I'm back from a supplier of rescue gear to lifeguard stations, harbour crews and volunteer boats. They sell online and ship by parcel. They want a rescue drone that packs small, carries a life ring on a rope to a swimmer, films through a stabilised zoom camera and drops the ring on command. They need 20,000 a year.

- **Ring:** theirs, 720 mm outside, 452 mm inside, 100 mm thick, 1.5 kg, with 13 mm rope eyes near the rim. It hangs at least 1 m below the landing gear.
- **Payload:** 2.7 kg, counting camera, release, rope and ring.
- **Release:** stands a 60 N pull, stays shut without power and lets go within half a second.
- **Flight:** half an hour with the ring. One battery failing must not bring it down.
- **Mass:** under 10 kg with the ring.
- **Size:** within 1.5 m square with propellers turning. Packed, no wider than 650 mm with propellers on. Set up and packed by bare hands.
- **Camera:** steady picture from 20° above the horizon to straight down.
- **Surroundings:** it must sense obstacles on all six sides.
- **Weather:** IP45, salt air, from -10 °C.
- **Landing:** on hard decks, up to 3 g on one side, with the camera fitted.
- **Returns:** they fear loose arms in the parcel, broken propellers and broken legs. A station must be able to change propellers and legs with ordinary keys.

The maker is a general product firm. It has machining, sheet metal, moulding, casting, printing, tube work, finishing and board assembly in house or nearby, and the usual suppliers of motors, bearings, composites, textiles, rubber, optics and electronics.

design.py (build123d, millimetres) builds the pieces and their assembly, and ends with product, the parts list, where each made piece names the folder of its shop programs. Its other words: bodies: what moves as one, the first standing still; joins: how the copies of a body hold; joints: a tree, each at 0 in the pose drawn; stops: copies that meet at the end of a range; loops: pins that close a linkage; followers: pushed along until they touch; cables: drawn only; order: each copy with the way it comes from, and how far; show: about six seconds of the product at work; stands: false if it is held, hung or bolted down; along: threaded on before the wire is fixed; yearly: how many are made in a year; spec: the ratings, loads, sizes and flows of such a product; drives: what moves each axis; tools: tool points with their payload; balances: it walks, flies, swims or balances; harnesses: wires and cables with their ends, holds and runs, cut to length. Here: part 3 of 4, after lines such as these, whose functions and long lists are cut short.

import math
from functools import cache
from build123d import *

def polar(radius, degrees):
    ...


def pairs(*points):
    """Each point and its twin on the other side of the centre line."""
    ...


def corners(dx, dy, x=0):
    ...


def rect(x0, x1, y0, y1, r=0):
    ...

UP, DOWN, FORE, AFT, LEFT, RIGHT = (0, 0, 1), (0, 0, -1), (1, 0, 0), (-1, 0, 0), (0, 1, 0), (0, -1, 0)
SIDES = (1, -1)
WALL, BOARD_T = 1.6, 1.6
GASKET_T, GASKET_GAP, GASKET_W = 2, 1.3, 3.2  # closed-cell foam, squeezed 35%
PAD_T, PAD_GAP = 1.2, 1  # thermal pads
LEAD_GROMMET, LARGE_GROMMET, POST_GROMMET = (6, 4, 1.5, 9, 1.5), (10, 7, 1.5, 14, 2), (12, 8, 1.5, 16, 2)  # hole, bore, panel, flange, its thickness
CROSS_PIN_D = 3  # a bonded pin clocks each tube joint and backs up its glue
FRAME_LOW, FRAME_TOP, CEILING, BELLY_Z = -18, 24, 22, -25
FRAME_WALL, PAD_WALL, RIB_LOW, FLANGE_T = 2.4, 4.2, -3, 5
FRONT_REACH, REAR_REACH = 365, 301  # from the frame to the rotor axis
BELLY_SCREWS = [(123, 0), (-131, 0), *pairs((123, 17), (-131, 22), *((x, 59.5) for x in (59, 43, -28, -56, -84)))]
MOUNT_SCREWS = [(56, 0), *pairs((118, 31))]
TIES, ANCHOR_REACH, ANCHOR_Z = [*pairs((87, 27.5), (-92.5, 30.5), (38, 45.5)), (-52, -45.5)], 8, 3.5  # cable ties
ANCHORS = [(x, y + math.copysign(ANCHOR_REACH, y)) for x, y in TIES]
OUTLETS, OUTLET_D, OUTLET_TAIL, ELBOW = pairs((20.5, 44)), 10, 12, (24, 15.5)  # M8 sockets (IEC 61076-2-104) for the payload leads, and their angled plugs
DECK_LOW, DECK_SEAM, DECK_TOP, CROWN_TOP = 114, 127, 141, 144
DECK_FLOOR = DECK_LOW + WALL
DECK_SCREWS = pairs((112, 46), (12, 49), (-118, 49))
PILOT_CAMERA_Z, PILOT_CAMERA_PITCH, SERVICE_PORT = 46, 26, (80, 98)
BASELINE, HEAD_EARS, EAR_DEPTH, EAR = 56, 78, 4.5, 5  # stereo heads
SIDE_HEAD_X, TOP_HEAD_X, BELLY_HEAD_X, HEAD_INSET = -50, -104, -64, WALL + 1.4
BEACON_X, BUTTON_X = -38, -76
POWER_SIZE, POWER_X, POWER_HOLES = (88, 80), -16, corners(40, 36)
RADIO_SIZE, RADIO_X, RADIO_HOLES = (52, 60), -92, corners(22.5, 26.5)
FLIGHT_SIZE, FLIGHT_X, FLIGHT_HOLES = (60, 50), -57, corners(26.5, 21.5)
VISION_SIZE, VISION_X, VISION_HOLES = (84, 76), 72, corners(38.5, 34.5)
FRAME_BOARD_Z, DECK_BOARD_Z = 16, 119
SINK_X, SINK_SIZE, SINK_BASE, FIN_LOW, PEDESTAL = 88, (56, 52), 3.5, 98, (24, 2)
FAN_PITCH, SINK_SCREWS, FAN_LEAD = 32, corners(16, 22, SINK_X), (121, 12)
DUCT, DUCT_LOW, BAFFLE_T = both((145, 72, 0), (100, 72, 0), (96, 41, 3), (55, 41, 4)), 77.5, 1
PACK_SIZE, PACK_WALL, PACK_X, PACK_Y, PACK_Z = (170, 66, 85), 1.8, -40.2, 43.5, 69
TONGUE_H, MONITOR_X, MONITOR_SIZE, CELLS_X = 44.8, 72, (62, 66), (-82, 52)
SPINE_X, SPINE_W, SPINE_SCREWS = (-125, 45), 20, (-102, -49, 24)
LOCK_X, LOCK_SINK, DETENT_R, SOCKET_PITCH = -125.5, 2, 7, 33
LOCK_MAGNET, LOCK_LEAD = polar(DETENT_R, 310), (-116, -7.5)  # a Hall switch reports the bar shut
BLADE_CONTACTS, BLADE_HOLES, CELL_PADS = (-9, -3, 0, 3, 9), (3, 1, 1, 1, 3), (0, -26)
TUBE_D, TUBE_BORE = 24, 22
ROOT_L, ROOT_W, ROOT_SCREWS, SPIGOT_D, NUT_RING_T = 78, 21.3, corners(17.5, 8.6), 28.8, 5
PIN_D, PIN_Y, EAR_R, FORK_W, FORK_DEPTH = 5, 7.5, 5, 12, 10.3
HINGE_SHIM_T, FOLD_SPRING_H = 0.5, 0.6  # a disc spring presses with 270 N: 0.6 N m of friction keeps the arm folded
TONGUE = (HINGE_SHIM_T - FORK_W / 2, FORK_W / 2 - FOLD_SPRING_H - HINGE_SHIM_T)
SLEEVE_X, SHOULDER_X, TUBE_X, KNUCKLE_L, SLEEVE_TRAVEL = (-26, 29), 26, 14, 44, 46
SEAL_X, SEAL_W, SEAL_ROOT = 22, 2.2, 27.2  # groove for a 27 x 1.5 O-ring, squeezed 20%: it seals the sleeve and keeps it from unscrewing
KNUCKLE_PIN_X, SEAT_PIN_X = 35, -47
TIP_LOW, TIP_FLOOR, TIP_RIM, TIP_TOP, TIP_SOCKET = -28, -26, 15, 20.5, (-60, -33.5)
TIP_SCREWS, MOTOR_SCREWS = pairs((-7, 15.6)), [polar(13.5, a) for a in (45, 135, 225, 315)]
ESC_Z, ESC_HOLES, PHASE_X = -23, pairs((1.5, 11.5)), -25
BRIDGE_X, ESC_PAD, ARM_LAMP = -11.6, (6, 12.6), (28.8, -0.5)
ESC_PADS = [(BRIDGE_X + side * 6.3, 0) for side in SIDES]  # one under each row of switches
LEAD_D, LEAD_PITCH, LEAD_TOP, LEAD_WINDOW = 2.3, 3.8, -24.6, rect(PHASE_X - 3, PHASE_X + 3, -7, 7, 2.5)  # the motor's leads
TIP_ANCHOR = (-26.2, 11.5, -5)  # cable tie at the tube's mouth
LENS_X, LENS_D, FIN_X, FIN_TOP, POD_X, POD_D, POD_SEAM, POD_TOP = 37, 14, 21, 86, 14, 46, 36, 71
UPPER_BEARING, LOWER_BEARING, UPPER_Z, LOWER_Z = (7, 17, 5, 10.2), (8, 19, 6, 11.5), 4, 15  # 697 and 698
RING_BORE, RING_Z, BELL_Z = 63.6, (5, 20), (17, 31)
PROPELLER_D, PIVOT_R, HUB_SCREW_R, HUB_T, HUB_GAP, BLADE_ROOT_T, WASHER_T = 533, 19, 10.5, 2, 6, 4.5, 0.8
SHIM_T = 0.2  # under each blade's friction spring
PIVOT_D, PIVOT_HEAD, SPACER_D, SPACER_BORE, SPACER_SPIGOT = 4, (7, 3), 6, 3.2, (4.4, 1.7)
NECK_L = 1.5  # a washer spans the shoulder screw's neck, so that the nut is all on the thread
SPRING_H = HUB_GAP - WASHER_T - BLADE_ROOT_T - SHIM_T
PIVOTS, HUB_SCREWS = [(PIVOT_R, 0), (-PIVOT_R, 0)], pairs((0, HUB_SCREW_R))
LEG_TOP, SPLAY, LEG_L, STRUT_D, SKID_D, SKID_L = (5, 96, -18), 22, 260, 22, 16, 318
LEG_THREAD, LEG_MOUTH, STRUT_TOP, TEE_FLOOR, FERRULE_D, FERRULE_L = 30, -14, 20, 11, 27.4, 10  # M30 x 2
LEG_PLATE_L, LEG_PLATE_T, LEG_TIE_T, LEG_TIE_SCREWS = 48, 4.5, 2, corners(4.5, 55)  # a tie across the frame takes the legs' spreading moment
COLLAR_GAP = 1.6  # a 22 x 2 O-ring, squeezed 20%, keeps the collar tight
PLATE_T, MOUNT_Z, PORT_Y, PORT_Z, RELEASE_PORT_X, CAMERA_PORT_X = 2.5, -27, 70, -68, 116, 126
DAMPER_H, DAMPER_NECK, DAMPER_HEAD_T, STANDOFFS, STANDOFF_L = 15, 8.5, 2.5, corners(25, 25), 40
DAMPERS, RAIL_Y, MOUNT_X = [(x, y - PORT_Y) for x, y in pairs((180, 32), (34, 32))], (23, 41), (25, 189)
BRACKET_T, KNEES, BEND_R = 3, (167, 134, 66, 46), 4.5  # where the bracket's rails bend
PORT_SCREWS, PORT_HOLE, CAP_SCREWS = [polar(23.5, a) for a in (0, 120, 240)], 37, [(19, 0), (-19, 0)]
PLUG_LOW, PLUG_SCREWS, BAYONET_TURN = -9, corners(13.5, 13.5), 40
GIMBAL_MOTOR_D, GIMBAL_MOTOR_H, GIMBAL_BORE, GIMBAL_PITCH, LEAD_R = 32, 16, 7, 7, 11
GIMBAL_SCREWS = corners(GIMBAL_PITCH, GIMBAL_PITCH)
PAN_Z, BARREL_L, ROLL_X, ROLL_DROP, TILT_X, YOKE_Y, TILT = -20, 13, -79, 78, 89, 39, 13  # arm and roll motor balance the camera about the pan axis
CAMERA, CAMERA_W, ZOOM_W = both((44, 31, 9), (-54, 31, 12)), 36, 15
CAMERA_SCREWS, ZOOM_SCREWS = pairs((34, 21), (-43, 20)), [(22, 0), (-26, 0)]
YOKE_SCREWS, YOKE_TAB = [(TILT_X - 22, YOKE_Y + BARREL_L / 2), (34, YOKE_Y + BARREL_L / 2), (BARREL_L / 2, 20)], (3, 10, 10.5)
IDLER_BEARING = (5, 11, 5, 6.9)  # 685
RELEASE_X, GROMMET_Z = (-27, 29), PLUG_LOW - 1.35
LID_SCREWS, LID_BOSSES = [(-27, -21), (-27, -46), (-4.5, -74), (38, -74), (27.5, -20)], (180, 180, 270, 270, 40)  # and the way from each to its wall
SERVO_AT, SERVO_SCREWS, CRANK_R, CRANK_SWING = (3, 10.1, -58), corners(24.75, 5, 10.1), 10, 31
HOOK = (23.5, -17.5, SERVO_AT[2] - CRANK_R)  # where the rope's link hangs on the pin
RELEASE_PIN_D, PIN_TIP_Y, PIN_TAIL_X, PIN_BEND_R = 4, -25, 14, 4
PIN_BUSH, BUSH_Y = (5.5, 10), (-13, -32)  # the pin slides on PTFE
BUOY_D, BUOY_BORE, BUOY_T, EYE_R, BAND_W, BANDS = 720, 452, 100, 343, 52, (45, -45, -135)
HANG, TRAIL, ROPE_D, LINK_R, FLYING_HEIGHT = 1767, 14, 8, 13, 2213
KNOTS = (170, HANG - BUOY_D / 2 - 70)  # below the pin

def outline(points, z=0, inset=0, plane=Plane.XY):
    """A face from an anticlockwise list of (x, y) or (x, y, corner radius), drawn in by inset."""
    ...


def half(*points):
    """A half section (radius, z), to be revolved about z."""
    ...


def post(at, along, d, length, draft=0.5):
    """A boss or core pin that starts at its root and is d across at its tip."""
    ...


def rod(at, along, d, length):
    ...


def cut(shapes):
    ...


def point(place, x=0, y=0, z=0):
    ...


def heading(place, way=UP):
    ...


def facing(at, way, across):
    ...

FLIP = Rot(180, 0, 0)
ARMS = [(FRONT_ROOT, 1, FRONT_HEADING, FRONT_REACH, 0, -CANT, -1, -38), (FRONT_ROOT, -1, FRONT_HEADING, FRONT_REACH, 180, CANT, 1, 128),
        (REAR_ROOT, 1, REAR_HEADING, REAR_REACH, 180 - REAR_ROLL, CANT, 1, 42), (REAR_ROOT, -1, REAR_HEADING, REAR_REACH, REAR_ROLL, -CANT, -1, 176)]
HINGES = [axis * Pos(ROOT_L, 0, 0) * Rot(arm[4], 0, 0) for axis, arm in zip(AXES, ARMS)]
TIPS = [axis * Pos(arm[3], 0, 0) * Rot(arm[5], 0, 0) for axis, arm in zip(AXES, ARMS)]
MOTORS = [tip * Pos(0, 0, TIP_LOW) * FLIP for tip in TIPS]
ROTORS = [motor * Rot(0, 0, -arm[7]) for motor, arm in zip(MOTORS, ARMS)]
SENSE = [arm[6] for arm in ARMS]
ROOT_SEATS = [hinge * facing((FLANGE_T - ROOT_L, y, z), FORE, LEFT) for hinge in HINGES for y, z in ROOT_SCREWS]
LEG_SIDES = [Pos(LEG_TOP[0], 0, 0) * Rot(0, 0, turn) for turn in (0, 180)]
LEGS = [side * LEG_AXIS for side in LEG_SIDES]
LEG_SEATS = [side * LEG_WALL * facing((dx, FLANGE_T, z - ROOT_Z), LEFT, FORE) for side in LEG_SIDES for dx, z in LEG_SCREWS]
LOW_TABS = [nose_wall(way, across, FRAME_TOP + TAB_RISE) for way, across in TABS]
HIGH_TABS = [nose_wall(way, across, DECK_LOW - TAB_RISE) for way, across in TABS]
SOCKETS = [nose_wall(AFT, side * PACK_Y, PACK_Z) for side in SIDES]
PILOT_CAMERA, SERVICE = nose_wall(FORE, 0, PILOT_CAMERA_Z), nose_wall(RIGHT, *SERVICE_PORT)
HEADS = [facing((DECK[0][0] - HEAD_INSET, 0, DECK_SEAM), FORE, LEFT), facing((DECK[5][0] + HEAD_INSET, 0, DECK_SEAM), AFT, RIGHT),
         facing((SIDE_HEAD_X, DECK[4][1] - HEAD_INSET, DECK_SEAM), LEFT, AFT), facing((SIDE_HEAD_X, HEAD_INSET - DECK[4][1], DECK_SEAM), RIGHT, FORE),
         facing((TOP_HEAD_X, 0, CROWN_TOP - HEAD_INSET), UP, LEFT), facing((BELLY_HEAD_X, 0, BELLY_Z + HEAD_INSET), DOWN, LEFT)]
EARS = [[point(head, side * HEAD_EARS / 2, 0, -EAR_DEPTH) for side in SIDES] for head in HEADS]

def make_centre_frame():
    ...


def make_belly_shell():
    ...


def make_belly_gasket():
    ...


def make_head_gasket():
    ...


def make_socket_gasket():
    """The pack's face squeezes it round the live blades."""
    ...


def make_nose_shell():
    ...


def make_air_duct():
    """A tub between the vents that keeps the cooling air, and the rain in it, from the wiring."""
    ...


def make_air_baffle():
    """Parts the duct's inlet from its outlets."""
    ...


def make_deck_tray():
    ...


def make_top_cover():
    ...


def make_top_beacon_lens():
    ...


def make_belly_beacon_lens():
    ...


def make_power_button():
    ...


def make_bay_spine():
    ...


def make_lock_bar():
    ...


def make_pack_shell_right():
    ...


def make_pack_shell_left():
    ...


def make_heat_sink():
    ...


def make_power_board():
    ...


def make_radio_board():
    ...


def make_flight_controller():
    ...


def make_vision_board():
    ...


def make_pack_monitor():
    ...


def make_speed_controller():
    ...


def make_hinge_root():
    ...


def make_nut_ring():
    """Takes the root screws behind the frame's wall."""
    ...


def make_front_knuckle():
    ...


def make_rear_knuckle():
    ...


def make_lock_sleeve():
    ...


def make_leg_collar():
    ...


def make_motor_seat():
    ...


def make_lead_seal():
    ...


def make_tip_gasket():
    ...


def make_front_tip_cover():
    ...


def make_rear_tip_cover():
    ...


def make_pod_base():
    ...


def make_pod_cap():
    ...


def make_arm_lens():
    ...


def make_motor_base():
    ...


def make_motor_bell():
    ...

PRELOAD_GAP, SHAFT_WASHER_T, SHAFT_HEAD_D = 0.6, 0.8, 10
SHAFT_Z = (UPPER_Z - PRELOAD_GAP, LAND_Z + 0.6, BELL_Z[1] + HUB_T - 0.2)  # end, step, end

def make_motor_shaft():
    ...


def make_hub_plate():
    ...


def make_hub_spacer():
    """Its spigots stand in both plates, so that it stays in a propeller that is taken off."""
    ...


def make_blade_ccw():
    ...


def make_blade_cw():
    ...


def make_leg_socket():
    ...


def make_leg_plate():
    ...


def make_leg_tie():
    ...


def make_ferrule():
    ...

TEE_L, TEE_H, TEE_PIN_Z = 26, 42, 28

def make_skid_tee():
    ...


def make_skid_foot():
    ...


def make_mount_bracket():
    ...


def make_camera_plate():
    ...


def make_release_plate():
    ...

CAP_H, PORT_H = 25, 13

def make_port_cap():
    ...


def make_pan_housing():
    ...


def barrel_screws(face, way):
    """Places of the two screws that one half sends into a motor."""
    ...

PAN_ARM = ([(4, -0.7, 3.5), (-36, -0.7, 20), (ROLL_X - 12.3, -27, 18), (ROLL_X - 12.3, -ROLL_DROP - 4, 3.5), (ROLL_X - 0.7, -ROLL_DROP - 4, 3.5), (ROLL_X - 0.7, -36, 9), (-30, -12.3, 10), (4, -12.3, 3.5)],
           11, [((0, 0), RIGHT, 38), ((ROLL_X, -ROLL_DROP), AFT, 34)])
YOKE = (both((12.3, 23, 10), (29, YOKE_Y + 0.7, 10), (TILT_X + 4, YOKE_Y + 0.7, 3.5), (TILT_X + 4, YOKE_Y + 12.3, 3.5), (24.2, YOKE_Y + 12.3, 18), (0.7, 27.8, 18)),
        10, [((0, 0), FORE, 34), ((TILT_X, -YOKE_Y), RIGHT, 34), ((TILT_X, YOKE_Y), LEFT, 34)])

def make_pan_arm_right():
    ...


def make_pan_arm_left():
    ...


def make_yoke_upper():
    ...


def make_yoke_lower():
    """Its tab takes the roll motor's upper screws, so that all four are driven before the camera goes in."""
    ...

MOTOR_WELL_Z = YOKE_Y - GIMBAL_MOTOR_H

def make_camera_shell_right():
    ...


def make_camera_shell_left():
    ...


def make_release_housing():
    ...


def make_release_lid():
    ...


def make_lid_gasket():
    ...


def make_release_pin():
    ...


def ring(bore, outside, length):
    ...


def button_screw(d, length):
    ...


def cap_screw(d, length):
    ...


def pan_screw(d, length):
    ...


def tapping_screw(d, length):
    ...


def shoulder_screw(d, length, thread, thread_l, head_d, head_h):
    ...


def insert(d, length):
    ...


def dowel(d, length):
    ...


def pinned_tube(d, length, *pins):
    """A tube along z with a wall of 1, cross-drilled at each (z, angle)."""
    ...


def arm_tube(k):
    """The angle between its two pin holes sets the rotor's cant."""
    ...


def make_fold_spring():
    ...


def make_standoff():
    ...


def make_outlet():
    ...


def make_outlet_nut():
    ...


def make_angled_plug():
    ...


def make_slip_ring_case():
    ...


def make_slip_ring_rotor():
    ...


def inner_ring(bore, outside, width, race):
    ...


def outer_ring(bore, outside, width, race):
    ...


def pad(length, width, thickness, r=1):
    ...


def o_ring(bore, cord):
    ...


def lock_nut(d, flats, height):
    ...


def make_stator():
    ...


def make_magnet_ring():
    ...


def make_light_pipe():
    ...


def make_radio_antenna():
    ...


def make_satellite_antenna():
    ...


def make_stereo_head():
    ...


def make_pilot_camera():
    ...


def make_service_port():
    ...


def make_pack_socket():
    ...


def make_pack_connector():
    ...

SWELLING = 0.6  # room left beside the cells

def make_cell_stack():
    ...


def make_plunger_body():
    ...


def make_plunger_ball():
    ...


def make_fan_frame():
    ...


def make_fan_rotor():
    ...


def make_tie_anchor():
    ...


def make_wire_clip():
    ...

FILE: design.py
def grommet(d, bore, wall, outside, flange):
    with BuildPart() as part:
        with Locations((0, 0, flange / 2), (0, 0, -wall - flange / 2)):
            Cylinder(outside / 2, flange)
        fillet(part.edges(), 0.4 * flange)
        with Locations((0, 0, -wall / 2)):
            Cylinder(d / 2, wall)
        Hole(bore / 2)
        fillet(part.edges().filter_by(GeomType.CIRCLE).filter_by(lambda edge: abs(edge.radius - bore / 2) < 0.01), 0.2 * flange)
    return part.part


def make_damper():
    """A hollow ball whose heads are pulled through plate and bracket."""
    low, high, neck, t = -PLATE_T, DAMPER_H + BRACKET_T, DAMPER_NECK / 2, DAMPER_HEAD_T
    with BuildPart() as damper:
        revolve(half((2.5, low - t), (5, low - t), (6.5, low - 0.8), (6.5, low), (neck, low), (neck, 0), (6, 0), (9.2, DAMPER_H / 2, 9), (6, DAMPER_H), (neck, DAMPER_H), (neck, high),
                     (6.5, high), (6.5, high + 0.8), (5, high + t), (2.5, high + t), (2.5, DAMPER_H - 1.5), (5, DAMPER_H - 1.5), (7.6, DAMPER_H / 2, 7), (5, 1.5), (2.5, 1.5)), Axis.Z)
    return damper.part


def make_catch_strap():
    """A slack loop through a damper and round both rails, which catches the camera if the rubber tears."""
    loop = rect(-10, 0.5, -PLATE_T - DAMPER_HEAD_T - 3, DAMPER_H + BRACKET_T + DAMPER_HEAD_T, 0.5)
    with BuildPart() as strap:
        extrude(outline(loop, inset=-1.2, plane=Plane.YZ), amount=1.8, both=True)
        extrude(outline(rect(-14.5, -10.1, 5, 11, 1), plane=Plane.YZ), amount=3, both=True)
        extrude(outline(loop, plane=Plane.YZ), amount=3, both=True, mode=Mode.SUBTRACT)
    return strap.part


def bayonet_lugs(start, sweep, r, low, high):
    return [Solid.revolve(half((14, low), (r, low), (r, high), (14, high)), sweep, Axis.Z).moved(Rot(0, 0, start + angle)) for angle in range(0, 360, 90)]


def make_port_socket():
    with BuildPart() as socket:
        revolve(half((15.1, 0), (27, 0), (27, PORT_H, 1), (0, PORT_H), (0, 10), (15.1, 10)), Axis.Z)
        cut(bayonet_lugs(-12.5, 26 + BAYONET_TURN, 18.2, 3, 6.1))
        cut(bayonet_lugs(BAYONET_TURN - 13.5, 27, 18.2, 0, 3))
        cut([rod((x, y, 0), UP, 2.5, 7) for x, y in PORT_SCREWS] + [rod((x, y, PORT_H), DOWN, 2, 5.5) for x, y in CAP_SCREWS])
    return socket.part


def make_port_plug():
    with BuildPart() as plug:
        revolve(half((0, PLUG_LOW + 10), (12.5, PLUG_LOW + 10), (12.5, PLUG_LOW), (23, PLUG_LOW), (23, PLUG_LOW + 4.8, 0.5), (15, PLUG_LOW + 4.8), (15, 10, 0.8), (0, 10)), Axis.Z)
        add(bayonet_lugs(-12, 24, 18, 3, 6))
        with Locations(*[(x, y, PLUG_LOW + 4.8) for x, y in PLUG_SCREWS]):
            Cylinder(1.4, 5, align=(Align.CENTER, Align.CENTER, Align.MAX), mode=Mode.SUBTRACT)
            Cylinder(2.6, 1.8, align=(Align.CENTER, Align.CENTER, Align.MAX), mode=Mode.SUBTRACT)
    return plug.part


def make_gimbal_stator():
    r = GIMBAL_MOTOR_D / 2
    with BuildPart() as stator:
        revolve(half((GIMBAL_BORE / 2, 0), (r, 0, 0.6), (r, 7), (r - 3, 7), (r - 3, 12), (GIMBAL_BORE / 2, 12)), Axis.Z)
        cut([rod((x, y, 0), UP, 2, 4) for x, y in GIMBAL_SCREWS])
    return stator.part


def make_gimbal_rotor():
    r = GIMBAL_MOTOR_D / 2
    with BuildPart() as rotor:
        revolve(half((r - 2.95, 7.3), (r, 7.3), (r, GIMBAL_MOTOR_H, 0.6), (GIMBAL_BORE / 2, GIMBAL_MOTOR_H), (GIMBAL_BORE / 2, 12.05), (r - 2.95, 12.05)), Axis.Z)
        cut([rod((x, y, GIMBAL_MOTOR_H), DOWN, 2, 3.6) for x, y in GIMBAL_SCREWS])
    return rotor.part


ZOOM_BACK = -34


def make_zoom_block():
    with BuildPart() as block:
        extrude(outline(rect(ZOOM_BACK, 29, -22, 22, 2), plane=Plane.XZ), amount=ZOOM_W, both=True)
        add(rod((29, 0, 0), FORE, 28, CAMERA[0][0] - 29))
        cut([rod((x, ZOOM_W, z), RIGHT, 2, 4.5) for x, z in ZOOM_SCREWS])
    return block.part


def make_servo_case():
    with BuildPart() as case:
        extrude(outline(rect(-10.1, 30.3, -10, 10, 1), -26.7), amount=36.7)
        extrude(outline(rect(-17.15, 37.35, -10, 10, 1.6)), amount=2.5)
        add(rod((0, 0, 10), UP, 13, 1.6))
        cut([rod((x, y, 0), UP, 3.2, 2.5) for x, y in SERVO_SCREWS] + [rod((0, 0, 11.6), DOWN, 6, 2)])  # ears with their eyelets
    return case.part


def make_servo_arm():
    with BuildPart() as arm:  # output spline with its slotted arm and screw
        revolve(half((0, 9.65), (2.95, 9.65), (2.95, 12.2), (5, 12.2), (5, 16.4), (2.7, 16.4), (2.7, 17.6), (0, 17.6)), Axis.Z)
        extrude(outline([(4, 0), (-4, 0), (-4.4, -CRANK_R - 6.2, 4), (4.4, -CRANK_R - 6.2, 4)], 13.6), amount=2.6)
        with BuildSketch():
            SlotCenterPoint((0, -CRANK_R - 0.85), (0, -CRANK_R + 0.2), RELEASE_PIN_D + 0.1)
        extrude(amount=18, mode=Mode.SUBTRACT)
    return arm.part


def make_rope_link():
    with BuildPart() as link:
        Torus(LINK_R, 2)
    return link.part


def make_knot():
    r = ROPE_D / 2
    with BuildPart() as knot:  # three turns round both legs of the loop
        revolve(half((0, -3 * r), *(p for z in (-3 * r, -r, r) for p in ((1.5 * r, z), (3 * r, z + 0.3, 0.85 * r), (3 * r, z + ROPE_D - 0.3, 0.85 * r))), (1.5 * r, 3 * r), (0, 3 * r)), Axis.Z)
    return knot.part


def buoy_section(inset=0):
    return outline(rect(BUOY_BORE / 2, BUOY_D / 2, -BUOY_T / 2, BUOY_T / 2, 48), inset=inset, plane=Plane.XZ)


def make_life_ring():
    eyes = [polar(EYE_R, angle) for angle in range(0, 360, 90)]
    with BuildPart() as buoy:
        revolve(buoy_section().rotate(Axis.Z, 20), Axis.Z)
        cut([post((1.04 * x, 1.04 * y, side * 60), (0, 0, -side), 44, 48, 14) for x, y in eyes for side in SIDES])  # pinched eyes for lines
        cut([rod((x, y, -60), UP, 13, 120) for x, y in eyes])
    return buoy.part


def make_reflective_band():
    with BuildPart() as band:
        revolve((buoy_section(-0.4) - buoy_section(-0.04)).rotate(Axis.Z, -8), Axis.Z, 16)
        Box(2 * BUOY_D, BAND_W, 2 * BUOY_T, mode=Mode.INTERSECT)
    return band.part


# ---------------------------------------------------------------- where every copy stands

AIR = Pos(0, 0, FLYING_HEIGHT)
ALONG_X = Rot(0, 90, 0)
PACKS = [Pos(PACK_X, side * PACK_Y, PACK_Z) for side in SIDES]
MONITORS = [pack * facing((MONITOR_X + BOARD_T, 0, 0), AFT, RIGHT) for pack in PACKS]
LOCK = facing((LOCK_X, 0, PACK_Z), AFT, RIGHT)
POWER, RADIO = Pos(POWER_X, 0, FRAME_BOARD_Z) * FLIP, Pos(RADIO_X, 0, FRAME_BOARD_Z) * FLIP
FLIGHT, VISION = Pos(FLIGHT_X, 0, DECK_BOARD_Z), Pos(VISION_X, 0, DECK_BOARD_Z)
FAN = Pos(SINK_X, 0, FIN_LOW - BAFFLE_T) * FLIP
ANCHOR_SEATS = [facing((x, y, ANCHOR_Z), DOWN, FORE if y > 0 else AFT) for x, y in ANCHORS]
TIP_ANCHORS = [tip * facing(TIP_ANCHOR, UP, AFT) for tip in TIPS]
INERTIAL = Pos(0, 0, DECK_FLOOR + 3)
SKIDS = [leg * Pos(0, 0, -LEG_L) for leg in LEGS]
RELEASE_PORT, CAMERA_PORT = PORTS = [Pos(RELEASE_PORT_X, PORT_Y, MOUNT_Z - BRACKET_T - STANDOFF_L), Pos(CAMERA_PORT_X, -PORT_Y, PORT_Z)]
OUTLET_SEATS = [Pos(x, y, BELLY_Z) * Rot(0, 0, side * 40) * FLIP for (x, y), side in zip(OUTLETS, SIDES)]
LOCK_SENSOR = facing((SPINE_X[0] + 1.9, -6.8, PACK_Z + LOCK_MAGNET[1]), FORE, UP)
PAN = CAMERA_PORT * Pos(0, 0, PAN_Z - GIMBAL_MOTOR_H)
ROLL = PAN * Pos(ROLL_X + GIMBAL_MOTOR_H, 0, -ROLL_DROP)
LOOK = ROLL * Pos(TILT_X, 0, 0) * Rot(0, -TILT, 0)
UPRIGHT = Rot(90, 0, 0)
GIMBAL_MOTORS = [CAMERA_PORT * Pos(0, 0, PAN_Z) * FLIP, PAN * facing((ROLL_X, 0, -ROLL_DROP), FORE, UP), LOOK * facing((0, -MOTOR_WELL_Z, 0), RIGHT, AFT)]
CLIPS = [PAN * facing((ROLL_X - 10.65, 0, -54), FORE, UP), ROLL * facing((45, -YOKE_Y - 10.6, -2.6), LEFT, FORE), LOOK * facing((-36, WALL - CAMERA_W, 0), LEFT, FORE)]
SERVO = RELEASE_PORT * facing(SERVO_AT, FORE, LEFT)
SLING = RELEASE_PORT * Pos(*HOOK) * Rot(0, TRAIL, 0)
BUOY = SLING * facing((0, 0, -HANG), LEFT, UP)
BLADES = [rotor * Rot(0, 0, turn) * Pos(PIVOT_R, 0, BELL_Z[1] + HUB_T + WASHER_T + BLADE_ROOT_T / 2) * FLIP for rotor in ROTORS for turn in (0, 180)]
STRAPS = [Pos(x, y, PORT_Z) * Rot(0, 0, 180 if y > -PORT_Y else 0) for x, y in DAMPERS]
TUBE_L, STRUT_L = [reach - ROOT_L - TUBE_X + TIP_SOCKET[1] for reach in (FRONT_REACH, REAR_REACH)], LEG_L + STRUT_TOP - TEE_FLOOR
STRUT_PINS = (LEG_L + LEG_MOUTH - FERRULE_L / 2, TEE_PIN_Z)
CROSS_PINS = [place for hinge, tip in zip(HINGES, TIPS) for place in (hinge * Pos(KNUCKLE_PIN_X, 0, 0), tip * Pos(SEAT_PIN_X, 0, 0))]
CROSS_PINS += [skid * Pos(0, 0, z) * UPRIGHT for skid in SKIDS for z in STRUT_PINS]


def spots(places, points, z, turn=Rot()):
    return [place * Pos(x, y, z) * turn for place in places for x, y in points]


HERE = [Location()]
SEATS = {  # each screw's bearing face; z points out of the work
    "Root screw": ROOT_SEATS,
    "Leg screw": LEG_SEATS,
    "Leg tie screw": spots(LEG_SIDES[:1], LEG_TIE_SCREWS, FRAME_LOW - LEG_TIE_T, FLIP),
    "Motor screw": spots(TIPS, MOTOR_SCREWS, TIP_FLOOR),
    "Shaft screw": spots(MOTORS, [(0, 0)], SHAFT_Z[0] - SHAFT_WASHER_T, FLIP),
    "Hub screw": spots(ROTORS, HUB_SCREWS, BELL_Z[1] + 2 * HUB_T + HUB_GAP),
    "Blade screw": spots(ROTORS, PIVOTS, BELL_Z[1] + 2 * HUB_T + HUB_GAP, FLIP),
    "Controller screw": spots(TIPS, ESC_HOLES, ESC_Z + BOARD_T),
    "Tip screw": spots(TIPS, TIP_SCREWS, TIP_TOP),

    "Spine screw": spots(HERE, [(x, 0) for x in SPINE_SCREWS], CEILING, FLIP) + spots(HERE, [(x, 0) for x in SPINE_SCREWS], DECK_FLOOR),
    "Nose screw": LOW_TABS + HIGH_TABS,
    "Socket screw": spots(SOCKETS, [(side * SOCKET_PITCH / 2, 0) for side in SIDES], 0),
    "Pilot camera screw": spots([PILOT_CAMERA], [(side * PILOT_CAMERA_PITCH / 2, 0) for side in SIDES], 0),
    "Sink screw": spots(HERE, SINK_SCREWS, DECK_FLOOR),
    "Fan screw": spots([FAN], corners(FAN_PITCH / 2, FAN_PITCH / 2), 10),
    "Frame board screw": spots([POWER], POWER_HOLES, BOARD_T) + spots([RADIO], RADIO_HOLES, BOARD_T),
    "Anchor screw": spots(ANCHOR_SEATS, [(0, 0)], 1.5),
    "Tip anchor screw": spots(TIP_ANCHORS, [(0, 0)], 1.5),
    "Deck board screw": spots([FLIGHT], FLIGHT_HOLES, BOARD_T) + spots([VISION], VISION_HOLES, BOARD_T),
    "Head screw": [Pos(x, y, z + EAR / 2) for ears in EARS[:5] for x, y, z in ears] + [Pos(x, y, z - EAR / 2) * FLIP for x, y, z in EARS[5]],
    "Cover screw": spots(HERE, DECK_SCREWS, DECK_TOP - 4 + WALL),
    "Belly screw": spots(HERE, BELLY_SCREWS, FRAME_LOW - WALL, FLIP),
    "Lock screw": [LOCK * Pos(0, 0, -LOCK_SINK)],
    "Mount screw": spots(HERE, MOUNT_SCREWS, MOUNT_Z - BRACKET_T, FLIP),
    "Standoff screw": spots([RELEASE_PORT], STANDOFFS, -PLATE_T, FLIP) + spots([RELEASE_PORT], STANDOFFS, STANDOFF_L + BRACKET_T),
    "Port screw": spots(PORTS, PORT_SCREWS, -PLATE_T, FLIP),
    "Cap screw": spots(PORTS, CAP_SCREWS, PORT_H + WALL),
    "Plug screw": spots(PORTS, PLUG_SCREWS, PLUG_LOW + 3),
    "Stator screw": spots(GIMBAL_MOTORS[::2], GIMBAL_SCREWS, -2, FLIP),
    "Pan arm screw": [PAN * UPRIGHT * Pos(0, 0, drop) * seat for face, way, _ in PAN_ARM[2] for drop in (0, -2 * GIMBAL_PITCH) for seat in barrel_screws(face, way)],
    "Yoke screw": [ROLL * Pos(0, 0, drop) * seat for k, drop in ((0, -2 * GIMBAL_PITCH), (1, -2 * GIMBAL_PITCH), (1, 0)) for seat in barrel_screws(*YOKE[2][k][:2])],
    "Yoke tab screw": [ROLL * facing((YOKE_TAB[0] - 0.06, side * GIMBAL_PITCH, GIMBAL_PITCH), FORE, LEFT) for side in SIDES],
    "Yoke shell screw": spots([ROLL], YOKE_SCREWS, -WALL, FLIP),
    "Camera screw": spots([LOOK * UPRIGHT * FLIP], CAMERA_SCREWS, WALL),
    "Zoom screw": spots([LOOK * UPRIGHT * FLIP], ZOOM_SCREWS, ZOOM_W + WALL),
    "Servo screw": spots([SERVO], SERVO_SCREWS, 0, FLIP),
    "Lid screw": [RELEASE_PORT * facing((RELEASE_X[0] - GASKET_GAP - 2, y, z), AFT, LEFT) for y, z in LID_SCREWS],
}


def copies(piece, places=HERE, offset=Location()):
    return [AIR * place * offset * piece for place in places]


if __name__ == "__main__":
    arm_lens = make_arm_lens()
    assembly = Compound(children=[
        *copies(make_centre_frame()),  # Centre frame
        *copies(make_belly_shell()),  # Belly shell
        *copies(make_belly_gasket(), offset=Pos(0, 0, FRAME_LOW - (GASKET_GAP + GASKET_T) / 2)),  # Belly gasket
        *copies(make_nose_shell()),  # Nose shell
        *copies(make_air_duct()),  # Air duct
        *copies(make_air_baffle(), offset=Pos(0, 0, FIN_LOW - BAFFLE_T)),  # Air baffle
        *copies(make_deck_tray()),  # Deck tray
        *copies(make_top_cover()),  # Top cover
        *copies(make_bay_spine()),  # Bay spine
        *copies(make_top_beacon_lens(), [Pos(BEACON_X, 0, CROWN_TOP)]),  # Top beacon lens
        *copies(make_belly_beacon_lens(), [Pos(POWER_X, 0, BELLY_Z) * FLIP]),  # Belly beacon lens
        *copies(make_power_button(), [Pos(BUTTON_X, 0, CROWN_TOP)]),  # Power button
        *copies(grommet(*LEAD_GROMMET), spots(PORTS, [(0, 0)], CAP_H) + spots(HERE, [FAN_LEAD], DECK_LOW, FLIP)),  # Grommet
        *copies(grommet(*LARGE_GROMMET), [RELEASE_PORT * Pos(0, 0, GROMMET_Z)]),  # Large grommet
        *copies(grommet(*POST_GROMMET), spots(HERE, MOUNT_SCREWS, BELLY_Z, FLIP)),  # Post grommet
        *copies(make_outlet(), OUTLET_SEATS[:1]),  # Release outlet
        *copies(make_outlet(), OUTLET_SEATS[1:]),  # Camera outlet
        *copies(make_outlet_nut(), OUTLET_SEATS, Pos(0, 0, -WALL) * FLIP),  # Outlet nut
        *copies(make_angled_plug(), OUTLET_SEATS[:1]),  # Release lead plug
        *copies(make_angled_plug(), OUTLET_SEATS[1:]),  # Camera lead plug
        *copies(make_tie_anchor(), ANCHOR_SEATS + TIP_ANCHORS),  # Tie anchor
        *copies(insert(4, 8), spots(HERE, MOUNT_SCREWS, MOUNT_Z, FLIP)),  # Mount insert
        *copies(make_lock_bar(), [LOCK]),  # Lock bar
        *copies(insert(4, 8), SEATS["Lock screw"]),  # Lock insert
        *copies(make_plunger_body(), [LOCK], Pos(0, -DETENT_R, 0)),  # Plunger body
        *copies(make_plunger_ball(), [LOCK], Pos(0, -DETENT_R, 0)),  # Plunger ball
        *copies(dowel(3, 2), [LOCK], Pos(*LOCK_MAGNET, 0.3)),  # Lock magnet
        *copies(pad(6, 4, 3, 0.5), [LOCK_SENSOR]),  # Lock sensor
        *copies(make_pack_shell_right(), PACKS, UPRIGHT),  # Pack shell right
        *copies(make_pack_shell_left(), PACKS, UPRIGHT * FLIP),  # Pack shell left
        *copies(make_cell_stack(), PACKS, Pos(0, -SWELLING / 2, 0)),  # Cell stack
        *copies(make_pack_monitor(), MONITORS),  # Pack monitor
        *copies(make_pack_connector(), MONITORS, FLIP),  # Pack connector
        *copies(make_pack_socket(), SOCKETS),  # Pack socket
        *copies(make_socket_gasket(), SOCKETS, Pos(0, 0, -0.6)),  # Socket gasket
        *copies(make_power_board(), [POWER]),  # Power board
        *copies(make_radio_board(), [RADIO]),  # Radio board
        *copies(make_flight_controller(), [FLIGHT]),  # Flight controller
        *copies(make_vision_board(), [VISION]),  # Vision board
        *copies(pad(17, 17, 2, 0.5), [Pos(SINK_X, 0, DECK_BOARD_Z - 2)]),  # Vision processor
        *copies(pad(18, 18, PAD_T), [Pos(SINK_X, 0, DECK_LOW + PEDESTAL[1] - (PAD_T - PAD_GAP) / 2)]),  # Processor pad
        *copies(make_heat_sink()),  # Heat sink
        *copies(make_fan_frame(), [FAN]),  # Fan frame
        *copies(make_fan_rotor(), [FAN]),  # Fan rotor
        *copies(pad(24, 24, 3), [INERTIAL], Pos(0, 0, -3)),  # Gel mount
        *copies(pad(26, 26, 11, 3), [INERTIAL]),  # Inertial module
        *copies(make_stereo_head(), HEADS),  # Stereo head
        *copies(make_head_gasket(), HEADS, Pos(0, 0, (HEAD_INSET - WALL - GASKET_T) / 2)),  # Head gasket
        *copies(make_pilot_camera(), [PILOT_CAMERA]),  # Pilot camera
        *copies(make_service_port(), [SERVICE]),  # Service port
        *copies(make_hinge_root(), HINGES),  # Hinge root
        *copies(make_nut_ring(), HINGES, facing((-ROOT_L - PAD_WALL, 0, 0), AFT, LEFT)),  # Nut ring
        *copies(make_front_knuckle(), HINGES[:2]),  # Front knuckle
        *copies(make_rear_knuckle(), HINGES[2:]),  # Rear knuckle
        *copies(o_ring(27, 1.5), HINGES, Pos(SEAL_X, 0, 0) * ALONG_X),  # Sleeve seal
        *copies(dowel(PIN_D, 22), HINGES, Pos(0, PIN_Y, -11)),  # Hinge pin
        *copies(ring(PIN_D + 0.1, 2 * EAR_R, HINGE_SHIM_T), [hinge * Pos(0, PIN_Y, z) for hinge in HINGES for z in (TONGUE[1], -FORK_W / 2)]),  # Hinge shim
        *copies(make_fold_spring(), HINGES, Pos(0, PIN_Y, TONGUE[1] + HINGE_SHIM_T)),  # Fold spring
        *copies(make_lock_sleeve(), HINGES, Pos(SLEEVE_X[0], 0, 0) * ALONG_X),  # Lock sleeve
        *copies(o_ring(TUBE_D - 0.1, 2.5), HINGES, Pos(SLEEVE_X[1] + SLEEVE_TRAVEL + 1.1, 0, 0) * ALONG_X),  # Sleeve stop
        *copies(arm_tube(0), [HINGES[0]], Pos(TUBE_X, 0, 0) * ALONG_X),  # Front left arm tube
        *copies(arm_tube(1), [HINGES[1]], Pos(TUBE_X, 0, 0) * ALONG_X),  # Front right arm tube
        *copies(arm_tube(2), [HINGES[2]], Pos(TUBE_X, 0, 0) * ALONG_X),  # Rear left arm tube
        *copies(arm_tube(3), [HINGES[3]], Pos(TUBE_X, 0, 0) * ALONG_X),  # Rear right arm tube
        *copies(dowel(CROSS_PIN_D, 26), CROSS_PINS, Pos(0, 0, -13)),  # Cross pin
        *copies(make_motor_seat(), TIPS),  # Motor seat
        *copies(arm_lens, TIPS[:2], Pos(LENS_X, 0, 0) * ALONG_X),  # Front lens
        *copies(arm_lens, TIPS[2:], Pos(LENS_X, 0, 0) * ALONG_X),  # Rear lens
        *copies(pad(*ESC_PAD, PAD_T), spots(TIPS, ESC_PADS, ESC_Z - (PAD_T + PAD_GAP) / 2)),  # Controller pad
        *copies(make_speed_controller(), TIPS, Pos(0, 0, ESC_Z)),  # Speed controller
        *copies(make_light_pipe(), TIPS, Pos(*ARM_LAMP, ESC_Z + BOARD_T)),  # Light pipe
        *copies(make_lead_seal(), TIPS),  # Lead seal
        *copies(make_tip_gasket(), TIPS, Pos(0, 0, TIP_RIM - (GASKET_T - GASKET_GAP) / 2)),  # Tip gasket
        *copies(make_front_tip_cover(), TIPS[:2]),  # Front tip cover
        *copies(make_radio_antenna(), TIPS[:2], Pos(FIN_X, 0, 0)),  # Radio antenna
        *copies(make_rear_tip_cover(), TIPS[2:]),  # Rear tip cover
        *copies(make_pod_base(), TIPS[2:], Pos(POD_X, 0, 0)),  # Pod base
        *copies(make_satellite_antenna(), TIPS[2:], Pos(POD_X, 0, 0)),  # Satellite antenna
        *copies(make_pod_cap(), TIPS[2:], Pos(POD_X, 0, 0)),  # Pod cap
        *copies(make_motor_base(), MOTORS),  # Motor base
        *copies(make_stator(), MOTORS),  # Stator
        *copies(outer_ring(*UPPER_BEARING), MOTORS, Pos(0, 0, UPPER_Z)),  # Upper bearing outer ring
        *copies(inner_ring(*UPPER_BEARING), MOTORS, Pos(0, 0, UPPER_Z)),  # Upper bearing inner ring
        *copies(outer_ring(*LOWER_BEARING), MOTORS, Pos(0, 0, LOWER_Z)),  # Lower bearing outer ring
        *copies(inner_ring(*LOWER_BEARING), MOTORS, Pos(0, 0, LOWER_Z)),  # Lower bearing inner ring
        *copies(make_motor_shaft(), ROTORS),  # Motor shaft
        *copies(ring(UPPER_BEARING[0] + 0.1, UPPER_BEARING[3], PRELOAD_GAP), ROTORS, Pos(0, 0, SHAFT_Z[0])),  # Preload washer
        *copies(ring(3.2, 10, SHAFT_WASHER_T), ROTORS, Pos(0, 0, SHAFT_Z[0] - SHAFT_WASHER_T)),  # Shaft washer
        *copies(make_motor_bell(), ROTORS),  # Motor bell
        *copies(make_magnet_ring(), ROTORS),  # Magnet ring
        *copies(make_hub_plate(), [rotor * Pos(0, 0, BELL_Z[1] + z) for rotor in ROTORS for z in (0, HUB_T + HUB_GAP)]),  # Hub plate
        *copies(make_hub_spacer(), spots(ROTORS, HUB_SCREWS, BELL_Z[1] + HUB_T)),  # Hub spacer
        *copies(ring(4.3, 9, WASHER_T), BLADES, Pos(0, 0, BLADE_ROOT_T / 2)),  # Blade washer
        *copies(ring(4.1, 8, SHIM_T), BLADES, Pos(0, 0, -BLADE_ROOT_T / 2 - SHIM_T)),  # Blade shim
        *copies(ring(4.2, 8, SPRING_H), BLADES, Pos(0, 0, -BLADE_ROOT_T / 2 - SHIM_T - SPRING_H)),  # Blade wave washer
        *copies(make_blade_ccw(), [place for k, place in enumerate(BLADES) if SENSE[k // 2] > 0]),  # Blade CCW
        *copies(make_blade_cw(), [place for k, place in enumerate(BLADES) if SENSE[k // 2] < 0]),  # Blade CW
        *copies(make_leg_socket(), LEGS),  # Leg socket
        *copies(make_leg_plate(), LEG_SIDES, Pos(-LEG_TOP[0], 0, 0)),  # Leg plate
        *copies(make_leg_tie(), LEG_SIDES[:1], Pos(0, 0, FRAME_LOW - LEG_TIE_T)),  # Leg tie
        *copies(o_ring(STRUT_D, 2), LEGS, Pos(0, 0, LEG_MOUTH - FERRULE_L - COLLAR_GAP / 2)),  # Collar ring
        *copies(make_leg_collar(), LEGS, FLIP),  # Leg collar
        *copies(make_ferrule(), LEGS, Pos(0, 0, LEG_MOUTH)),  # Ferrule
        *copies(pinned_tube(STRUT_D, STRUT_L, *((z - TEE_FLOOR, 90) for z in STRUT_PINS)), SKIDS, Pos(0, 0, TEE_FLOOR)),  # Strut
        *copies(make_skid_tee(), SKIDS),  # Skid tee
        *copies(pinned_tube(SKID_D, SKID_L, (SKID_L / 2, 90)), SKIDS, Pos(-SKID_L / 2, 0, 0) * ALONG_X),  # Skid
        *copies(dowel(CROSS_PIN_D, 20), SKIDS, UPRIGHT * Pos(0, 0, -10)),  # Skid pin
        *copies(make_skid_foot(), [skid * Rot(0, side * 90, 0) for skid in SKIDS for side in SIDES], Pos(0, 0, SKID_L / 2)),  # Skid foot
        *copies(make_mount_bracket()),  # Mount bracket
        *copies(make_damper(), spots(HERE, DAMPERS, PORT_Z)),  # Damper
        *copies(make_standoff(), spots([RELEASE_PORT], STANDOFFS, 0)),  # Standoff
        *copies(make_catch_strap(), STRAPS),  # Catch strap
        *copies(make_release_plate(), [RELEASE_PORT], Pos(0, 0, -PLATE_T)),  # Release plate
        *copies(make_camera_plate(), [CAMERA_PORT], Pos(0, 0, -PLATE_T)),  # Camera plate
        *copies(make_port_socket(), PORTS),  # Port socket
        *copies(make_port_cap(), PORTS),  # Port cap
        *copies(make_port_plug(), PORTS),  # Port plug
        *copies(make_pan_housing(), [CAMERA_PORT]),  # Pan housing
        *copies(make_slip_ring_case(), [CAMERA_PORT]),  # Slip ring case
        *copies(make_slip_ring_rotor(), [CAMERA_PORT]),  # Slip ring rotor
        *copies(make_gimbal_stator(), GIMBAL_MOTORS),  # Gimbal stator
        *copies(make_gimbal_rotor(), [*GIMBAL_MOTORS[:2], ROLL * facing((TILT_X, -MOTOR_WELL_Z, 0), RIGHT, AFT)]),  # Gimbal rotor
        *copies(make_pan_arm_right(), [PAN * UPRIGHT]),  # Pan arm right
        *copies(make_pan_arm_left(), [PAN * UPRIGHT]),  # Pan arm left
        *copies(make_yoke_upper(), [ROLL]),  # Yoke upper
        *copies(make_yoke_lower(), [ROLL]),  # Yoke lower
        *copies(dowel(IDLER_BEARING[0], 18), [LOOK], facing((0, CAMERA_W - IDLER_BEARING[2], 0), LEFT, FORE)),  # Idler pin
        *copies(outer_ring(*IDLER_BEARING), [LOOK], facing((0, CAMERA_W, 0), RIGHT, FORE)),  # Idler bearing outer ring
        *copies(inner_ring(*IDLER_BEARING), [LOOK], facing((0, CAMERA_W, 0), RIGHT, FORE)),  # Idler bearing inner ring
        *copies(make_camera_shell_right(), [LOOK * UPRIGHT]),  # Camera shell right
        *copies(make_camera_shell_left(), [LOOK * UPRIGHT * FLIP]),  # Camera shell left
        *copies(make_zoom_block(), [LOOK]),  # Zoom block
        *copies(ring(0, 28, 1.5), [LOOK], Pos(CAMERA[0][0], 0, 0) * ALONG_X),  # Camera window
        *copies(make_wire_clip(), CLIPS),  # Wire clip
        *copies(make_release_housing(), [RELEASE_PORT]),  # Release housing
        *copies(make_release_lid(), [RELEASE_PORT * facing((RELEASE_X[0] - GASKET_GAP, 0, 0), FORE, LEFT)]),  # Release lid
        *copies(make_lid_gasket(), [RELEASE_PORT * facing((RELEASE_X[0] - (GASKET_GAP + GASKET_T) / 2, 0, 0), FORE, LEFT)]),  # Lid gasket
        *copies(ring(RELEASE_PIN_D + 0.05, *PIN_BUSH), [RELEASE_PORT * facing((HOOK[0], y, HOOK[2]), LEFT, FORE) for y in BUSH_Y]),  # Pin bush
        *copies(make_release_pin(), [RELEASE_PORT]),  # Release pin
        *copies(make_servo_case(), [SERVO]),  # Servo case
        *copies(make_servo_arm(), [SERVO], Rot(0, 0, -CRANK_SWING)),  # Servo arm
        *copies(make_rope_link(), [SLING], Pos(0, 0, 2 + RELEASE_PIN_D / 2 - LINK_R) * UPRIGHT),  # Rope link
        *copies(make_knot(), [SLING * Pos(0, 0, -drop) for drop in KNOTS]),  # Knot
        *copies(make_life_ring(), [BUOY]),  # Life ring
        *copies(make_reflective_band(), [BUOY * Rot(0, 0, angle) for angle in BANDS]),  # Reflective band
        *copies(cap_screw(3, 14), SEATS["Root screw"]),  # Root screw
        *copies(cap_screw(3, 14), SEATS["Leg screw"]),  # Leg screw
        *copies(button_screw(3, 6), SEATS["Leg tie screw"]),  # Leg tie screw
        *copies(button_screw(3, 8), SEATS["Motor screw"]),  # Motor screw
        *copies(button_screw(3, 6), SEATS["Shaft screw"]),  # Shaft screw
        *copies(button_screw(3, 16), SEATS["Hub screw"]),  # Hub screw
        *copies(shoulder_screw(PIVOT_D, 2 * HUB_T + HUB_GAP, 3, 7, *PIVOT_HEAD), SEATS["Blade screw"]),  # Blade screw
        *copies(ring(3.1, 7, NECK_L), SEATS["Blade screw"], FLIP),  # Neck washer
        *copies(lock_nut(3, 5.5, 4), SEATS["Blade screw"], FLIP * Pos(0, 0, NECK_L)),  # Blade nut
        *copies(button_screw(2.5, 6), SEATS["Controller screw"]),  # Controller screw
        *copies(button_screw(2.5, 10), SEATS["Tip screw"]),  # Tip screw
        *copies(tapping_screw(2.9, 9.5), SEATS["Spine screw"]),  # Spine screw
        *copies(tapping_screw(2.2, 6.5), SEATS["Nose screw"]),  # Nose screw
        *copies(button_screw(2.5, 6), SEATS["Socket screw"]),  # Socket screw
        *copies(pan_screw(2, 6), SEATS["Pilot camera screw"]),  # Pilot camera screw
        *copies(button_screw(3, 8), SEATS["Sink screw"]),  # Sink screw
        *copies(button_screw(3, 16), SEATS["Fan screw"]),  # Fan screw
        *copies(tapping_screw(2.2, 6.5), SEATS["Frame board screw"]),  # Frame board screw
        *copies(tapping_screw(2.2, 6.5), SEATS["Deck board screw"]),  # Deck board screw
        *copies(tapping_screw(2.2, 6.5), SEATS["Anchor screw"]),  # Anchor screw
        *copies(pan_screw(2, 5), SEATS["Tip anchor screw"]),  # Tip anchor screw
        *copies(tapping_screw(2.2, 9.5), SEATS["Head screw"]),  # Head screw
        *copies(tapping_screw(2.2, 6.5), SEATS["Cover screw"]),  # Cover screw
        *copies(tapping_screw(2.2, 6.5), SEATS["Belly screw"]),  # Belly screw
        *copies(shoulder_screw(5, 6, 4, 8, 9, 4), SEATS["Lock screw"]),  # Lock screw
        *copies(button_screw(4, 10), SEATS["Mount screw"]),  # Mount screw
        *copies(button_screw(3, 8), SEATS["Standoff screw"]),  # Standoff screw
        *copies(button_screw(2.5, 8), SEATS["Port screw"]),  # Port screw
        *copies(pan_screw(2, 6), SEATS["Cap screw"]),  # Cap screw
        *copies(button_screw(2.5, 8), SEATS["Plug screw"]),  # Plug screw
        *copies(pan_screw(2, 5), SEATS["Stator screw"]),  # Stator screw
        *copies(pan_screw(2, 16), SEATS["Pan arm screw"]),  # Pan arm screw
        *copies(pan_screw(2, 16), SEATS["Yoke screw"]),  # Yoke screw
        *copies(pan_screw(2, 6), SEATS["Yoke tab screw"]),  # Yoke tab screw
        *copies(tapping_screw(2.2, 6.5), SEATS["Yoke shell screw"]),  # Yoke shell screw
        *copies(tapping_screw(2.2, 6.5), SEATS["Camera screw"]),  # Camera screw
        *copies(pan_screw(2, 5), SEATS["Zoom screw"]),  # Zoom screw
        *copies(button_screw(3, 8), SEATS["Servo screw"]),  # Servo screw
        *copies(button_screw(2.5, 6), SEATS["Lid screw"]),  # Lid screw
    ])


def at(place, x=0, y=0, z=0):
    return point(AIR * place, x, y, z)


# ---------------------------------------------------------------- plugs and wiring, all

def usb(n=""):
    return "+5V", f"DM{n}", f"DP{n}", "GND"


CAN, PHASES, PACK_DATA = ("CANH", "CANL"), ("A", "B", "C"), ("PACK_H", "PACK_L", "WAKE")
BUS, VIDEO, LOCK_PINS = ("+13V6_CAM", "GND", *CAN), ("DM10", "DP10"), ("+HALL", "GND", "LOCKED")
FLIGHT_TRUNK = ("+5V", "GND", "PWM1", "PWM2", "PWM3", "PWM4", "TEL", "RELEASE", "BEACON", "VOLTS", *PACK_DATA)
VISION_TRUNK = ("+13V6", "GND", "+13V6", "GND", *CAN, *VIDEO, "GND")
NAVIGATION = ("FIX1", "FIX2", "RTCM", "STICKS")
RADIO_LINK, DECK_LINK, INERTIAL_LINK = (*usb(9), *NAVIGATION), ("GND", "CANH", "CANL", *NAVIGATION), ("+5V", "IMU_TX", "IMU_RX", "GND")
PAYLOADS, PORT_PINS, FAN_PINS = ("Release", "Camera"), [("GND", "+5V_SERVO", "RELEASE"), (*BUS, *VIDEO)], ("+5V", "FAN")
BAYONET_PINS = (*BUS, *VIDEO, "+5V_SERVO", "RELEASE")  # a payload on the wrong port gets no supply
CELL_TAPS = (*(f"CELL{k}" for k in range(1, 12)), "NTC", "GND", "+HEATER", "HEATER")
PLUGS = {  # on each board: kind, x, y, turn and the nets from pin 1 on
    "Power board": {
        **{f"J{k + 1}": ("XT60", 37, -13 * side, -90, ("GND", f"PACK{k + 1}")) for k, side in enumerate(SIDES)},
        **{f"J{k + 3}": ("GH", 39, -27 * side, 90, (*PACK_DATA, None)) for k, side in enumerate(SIDES)},
        **{f"J{k + 5}": ("XT30", x, -y, 90, ("GND", f"ARM{k + 1}")) for k, (x, y) in enumerate(pairs((8, 25), (-8, 25)))},
        **{f"J{k + 9}": ("GH", x, -y, 90, ("GND", f"PWM{k + 1}", "TEL")) for k, (x, y) in enumerate(pairs((24, 27), (-26, 27)))},
        "J13": ("GH", -4, -35.5, 0, FLIGHT_TRUNK), "J14": ("GH", -4, 35.5, 180, VISION_TRUNK), "J15": ("XH", 27, -36, 0, PORT_PINS[0]), "J16": ("GH", 27, 35.5, 180, PORT_PINS[1])},
    "Radio board": {
        **{f"J{k + 1}": ("U.FL", x, -y, 0, (f"RF{k + 1}", "GND")) for k, (x, y) in enumerate(pairs((14, 25), (5, 25), (-11, 25)))},
        "J7": ("GH", 21.5, 8, -90, RADIO_LINK)},
    "Flight controller": {"J1": ("GH", 10, 20.5, 0, FLIGHT_TRUNK), "J2": ("GH", 13, -20.5, 180, DECK_LINK), "J3": ("GH", 25.5, 10, -90, INERTIAL_LINK),
                          "J4": ("GH", -25.5, -9, 90, LOCK_PINS)},
    "Vision board": {
        **{f"J{k + 1}": ("GH", x, y, turn, usb(k + 1)) for k, (x, y, turn) in enumerate((
            (34, 0, -90), (-37, 13, 90), (-37, 25, 90), (-37, -25, 90), (-37, 1, 90), (26, -31, 180), (-2, 31, 0), (-22, -31, 180)))},
        "J9": ("GH", -7, -31, 180, RADIO_LINK), "J10": ("GH", 11, -31, 180, VISION_TRUNK), "J11": ("GH", -37, -12, 90, DECK_LINK), "J12": ("GH", -14, 31, 0, FAN_PINS)},
    "Speed controller": {"J1": ("XT30 pins", 8, 2, 90, ("GND", "VBUS")), "J2": ("GH", 9.5, -12.5, 180, ("GND", "PWM", "TEL")), "J3": ("MR30", BRIDGE_X, 0, 90, PHASES)},
    "Pack monitor": {"J1": ("4 mm2", *CELL_PADS, 0, ("CELL12", "GND")), "J2": ("PH", 0, 27.5, 0, CELL_TAPS)},
}


COLOURS = {"GND": "black", "+": "red", "DM": "white", "DP": "green", "CANH": "yellow", "CANL": "blue", "PWM": "white", "TEL": "orange"}


def plug(board, ref, copy=1, **more):
    return {"board": f"{board}-{copy}", "ref": ref, "keyed": "by its lead's length and label", **more}


def over(board, ref, place, height, dx=0, dy=0):
    """A point above one of a board's plugs."""
    _, x, y, *_ = PLUGS[board][ref]
    return at(place, x + dx, y + dy, BOARD_T + height)


def end(copy, by, place, spot, out, row, **more):
    return {"on": copy, "by": by, "at": at(place, *spot), "out": heading(place, out), "row": heading(place, row), **more}


def hold(place, spot, along, **how):
    return {"at": at(place, *spot), "along": heading(place, along), **how}


def route(*spots, place=Location(), side=1):
    return [at(place, x, side * y, z) for x, y, z in spots]


def colour(net):
    return next((c for start, c in COLOURS.items() if net.startswith(start)), "grey")


def thin(nets, a, b, size="AWG28 PTFE", amps=0.2):
    """Fine wires from pin to like pin."""
    return [[net, f"{a}.{k}", f"{b}.{k}", f"{size} {colour(net)}", amps if net[0] in "+G" else 0.02] for k, net in enumerate(nets, 1)]

def harness(name, after, ends, holds, runs, wires, cables=()):
    """A run is an end or hold, the free length, points, the next end or hold, and its cover if it has one."""
    laid = [run if run[-1] in ends | holds else {"via": run[:-1], "cover": run[-1]} for run in runs]
    return {"name": name, "after": after, "ends": ends, "holds": holds, "runs": laid, "wires": wires, "cables": list(cables)}


BODY, FRAME_READY, NOSE_ON, DECK_READY = Location(), "Head screw-12", "Nose screw-4", "Head screw-10"


def tie(k, bundle):
    return hold(BODY, (*TIES[k], ANCHOR_Z - 1.6 - bundle / 2), FORE, tie=f"Tie anchor-{k + 1}")


def tip_anchor(k):
    return f"Tie anchor-{len(TIES) + k + 1}"


def arm_harness(k):
    """Drawn through the arm on the bench; its tails are plugged once the arm is on the frame."""
    n, rear, side, hinge, tip, esc = k + 1, k // 2, ARMS[k][1], HINGES[k], TIPS[k], TIPS[k] * Pos(0, 0, ESC_Z)
    feed, signal, mast = f"J{k + 5}", f"J{k + 9}", (FIN_X, POD_X)[rear]
    aerials = {f"J{n}": 0} if k < 2 else {f"J{n}": 3, f"J{n + 2}": -3}
    ends = {"feed": plug("Power board", feed, after=FRAME_READY), "signal": plug("Power board", signal, after=FRAME_READY),
            "supply": plug("Speed controller", "J1", n), "throttle": plug("Speed controller", "J2", n)}
    holds = {"post": tie(k, 5.8) | {"after": FRAME_READY}, "mouth": hold(TIP_ANCHORS[k], (0, ANCHOR_REACH, 4.5), AFT, tie=tip_anchor(k))}
    inward, outward = (route((40, 27, -8), (10, 25, -14.5), side=side), 1) if k < 2 else (route((-58, 28, -5), (-40, 25, -16), side=side), -1)
    runs = [["post", (109, 84)[rear], *inward, over("Power board", feed, POWER, 29, 2.5 * outward), "feed"],
            ["post", (86, 59)[rear], over("Power board", signal, POWER, 12, 5 * outward), "signal", "twisted"],
            ["post", (406, 340)[rear], *route((-ROOT_L - 12, 0, 0), (-50, 0, 0), (-12, -4.5, 0), (14, -4.5, 0), (KNUCKLE_PIN_X, -5.5, 0), place=hinge), at(tip, SEAT_PIN_X, 6, 0), "mouth"],
            ["mouth", 50, *route((-12, 8, 6), (-1, 5, 12), place=tip), "supply"],
            ["mouth", 60, *route((-12, 9, -2), (-2, 3, -3), place=tip), over("Speed controller", "J2", esc, 15), "throttle", "twisted"]]
    for ref, y in aerials.items():
        ends |= {ref: plug("Radio board", ref, exit=[0, side, 0], after=FRAME_READY), f"aerial {ref}": end(pod(k)[1 + rear], ("lead", "solder")[rear], tip, (mast, y, 26), DOWN, LEFT)}
        runs.append(["mouth", (95, 88 - y)[rear], *route((-12, 9.5, 0), (4, 13, -3), (mast, 10, -5), (mast + 8, y, 3), (mast + 1, y, 16), place=tip), f"aerial {ref}"])
        x = RADIO_X + PLUGS["Radio board"][ref][1]
        if k < 2:
            holds["side"] = hold(BODY, (-4, side * 46, CEILING - 0.7), FORE, by="tape", on="Centre frame-1")
            runs += [["post", 105, *route((58, 33, -2), (35, 40, 5), (15, 46, 17), side=side), "side"], ["side", 95, *route((-22, 46, 17), (-45, 46, 16), (x + 6, 44, 13), side=side), ref]]
        else:
            runs.append(["post", 105 if y > 0 else 125, *route((-70, 31, -1), (-58, 35, 1), (-57, 44, 4), (-68, 50, 8), (x + 7, 48 - y, 12), (x, 38, 12.4), side=side), ref])
    wires = [[f"ARM{n}>VBUS", "feed.2", "supply.2", "AWG16 silicone red", 8], ["GND", "feed.1", "supply.1", "AWG16 silicone black", 8],
             *thin(("GND", f"PWM{n}>PWM", "TEL"), "signal", "throttle", "AWG28 silicone")]
    return harness(f"Arm {n}", f"Controller screw-{2 * n}", ends, holds, runs, wires, [{"kind": "coax 1.13", "d": 1.13, "from": ref, "to": f"aerial {ref}"} for ref in aerials])


def motor_leads(k):
    n, tip = k + 1, TIPS[k]
    ends = {"coils": end(f"Stator-{n}", "lead", tip, (PHASE_X, 0, LEAD_TOP), UP, LEFT, pitch=LEAD_PITCH), "bridge": plug("Speed controller", "J3", n)}
    wires = [[phase, f"coils.{j}", f"bridge.{j}", f"AWG18 silicone {dye}", 9] for j, (phase, dye) in enumerate(zip(PHASES, ("red", "yellow", "black")), 1)]
    return harness(f"Motor {n}", f"Controller screw-{2 * n}", ends, {}, [["coils", 52, *route((PHASE_X, -2, -16), (PHASE_X, -6, -2), (-19, -4, 8), place=tip), "bridge"]], wires)


def pack_feed(k):
    n, side, socket = k + 1, SIDES[k], SOCKETS[k]
    pins = {str(j): at(socket, x, 0, -WALL - 11) for j, x in enumerate(BLADE_CONTACTS, 1)}
    ends = {"socket": end(f"Pack socket-{n}", "lead", socket, (0, 0, -WALL - 11), DOWN, FORE, pins=pins),
            "power": plug("Power board", f"J{n}", after=NOSE_ON), "data": plug("Power board", f"J{n + 2}", after=NOSE_ON)}
    holds = {"riser": hold(BODY, (75, side * 24, 32), DOWN)}
    runs = [["socket", 52, *route((72, 39, 62), side=side), "riser"], ["riser", 49, *route((69, 17, 14), side=side), "power"],
            ["riser", 75, *route((68, 26, 10), (45, 28, 3), (28, 27, 2), side=side), "data", "twisted"]]
    wires = [[f"PACK{n}", "socket.1", "power.2", "AWG14 silicone red", 24], ["GND", "socket.5", "power.1", "AWG14 silicone black", 24],
             *([net, f"socket.{j + 1}", f"data.{j}", "AWG28 silicone grey", 0.02] for j, net in enumerate(PACK_DATA, 1))]
    return harness(f"Pack feed {n}", "Socket screw-4", ends, holds, runs, wires)


def cell_leads(k):
    n, board, face = k + 1, MONITORS[k], MONITOR_X + BOARD_T - CELLS_X[1]
    ends = {"poles": end(f"Cell stack-{n}", "lead", board, (*CELL_PADS, face), DOWN, FORE, pitch=12), "pads": plug("Pack monitor", "J1", n)}
    heavy = [["CELL12", "poles.1", "pads.1", "AWG12 silicone red", 24], ["GND", "poles.2", "pads.2", "AWG12 silicone black", 24]]
    taps = {"taps": end(f"Cell stack-{n}", "lead", board, (0, 24, face), DOWN, FORE, pitch=2), "plug": plug("Pack monitor", "J2", n)}
    return [harness(f"Cell leads {n}", f"@monitor {n}", ends, {}, [["poles", face - BOARD_T + 0.1, "pads"]], heavy),
            harness(f"Cell taps {n}", f"@monitor {n}", taps, {}, [["taps", 13, "plug"]], thin(CELL_TAPS, "taps", "plug", amps=0.45))]


def trunk(side):
    """The holds and the run of a trunk from the frame up through the nose."""
    holds = {"post": tie(4 + SIDES.index(side), 4.7), "wall": hold(BODY, (78, side * 63.3, 70), UP, by="tape", on="Nose shell-1")}
    return holds, ["post", 104, *route((62, 49, 5), (76, 53, 23), side=side), "wall", "braid"]
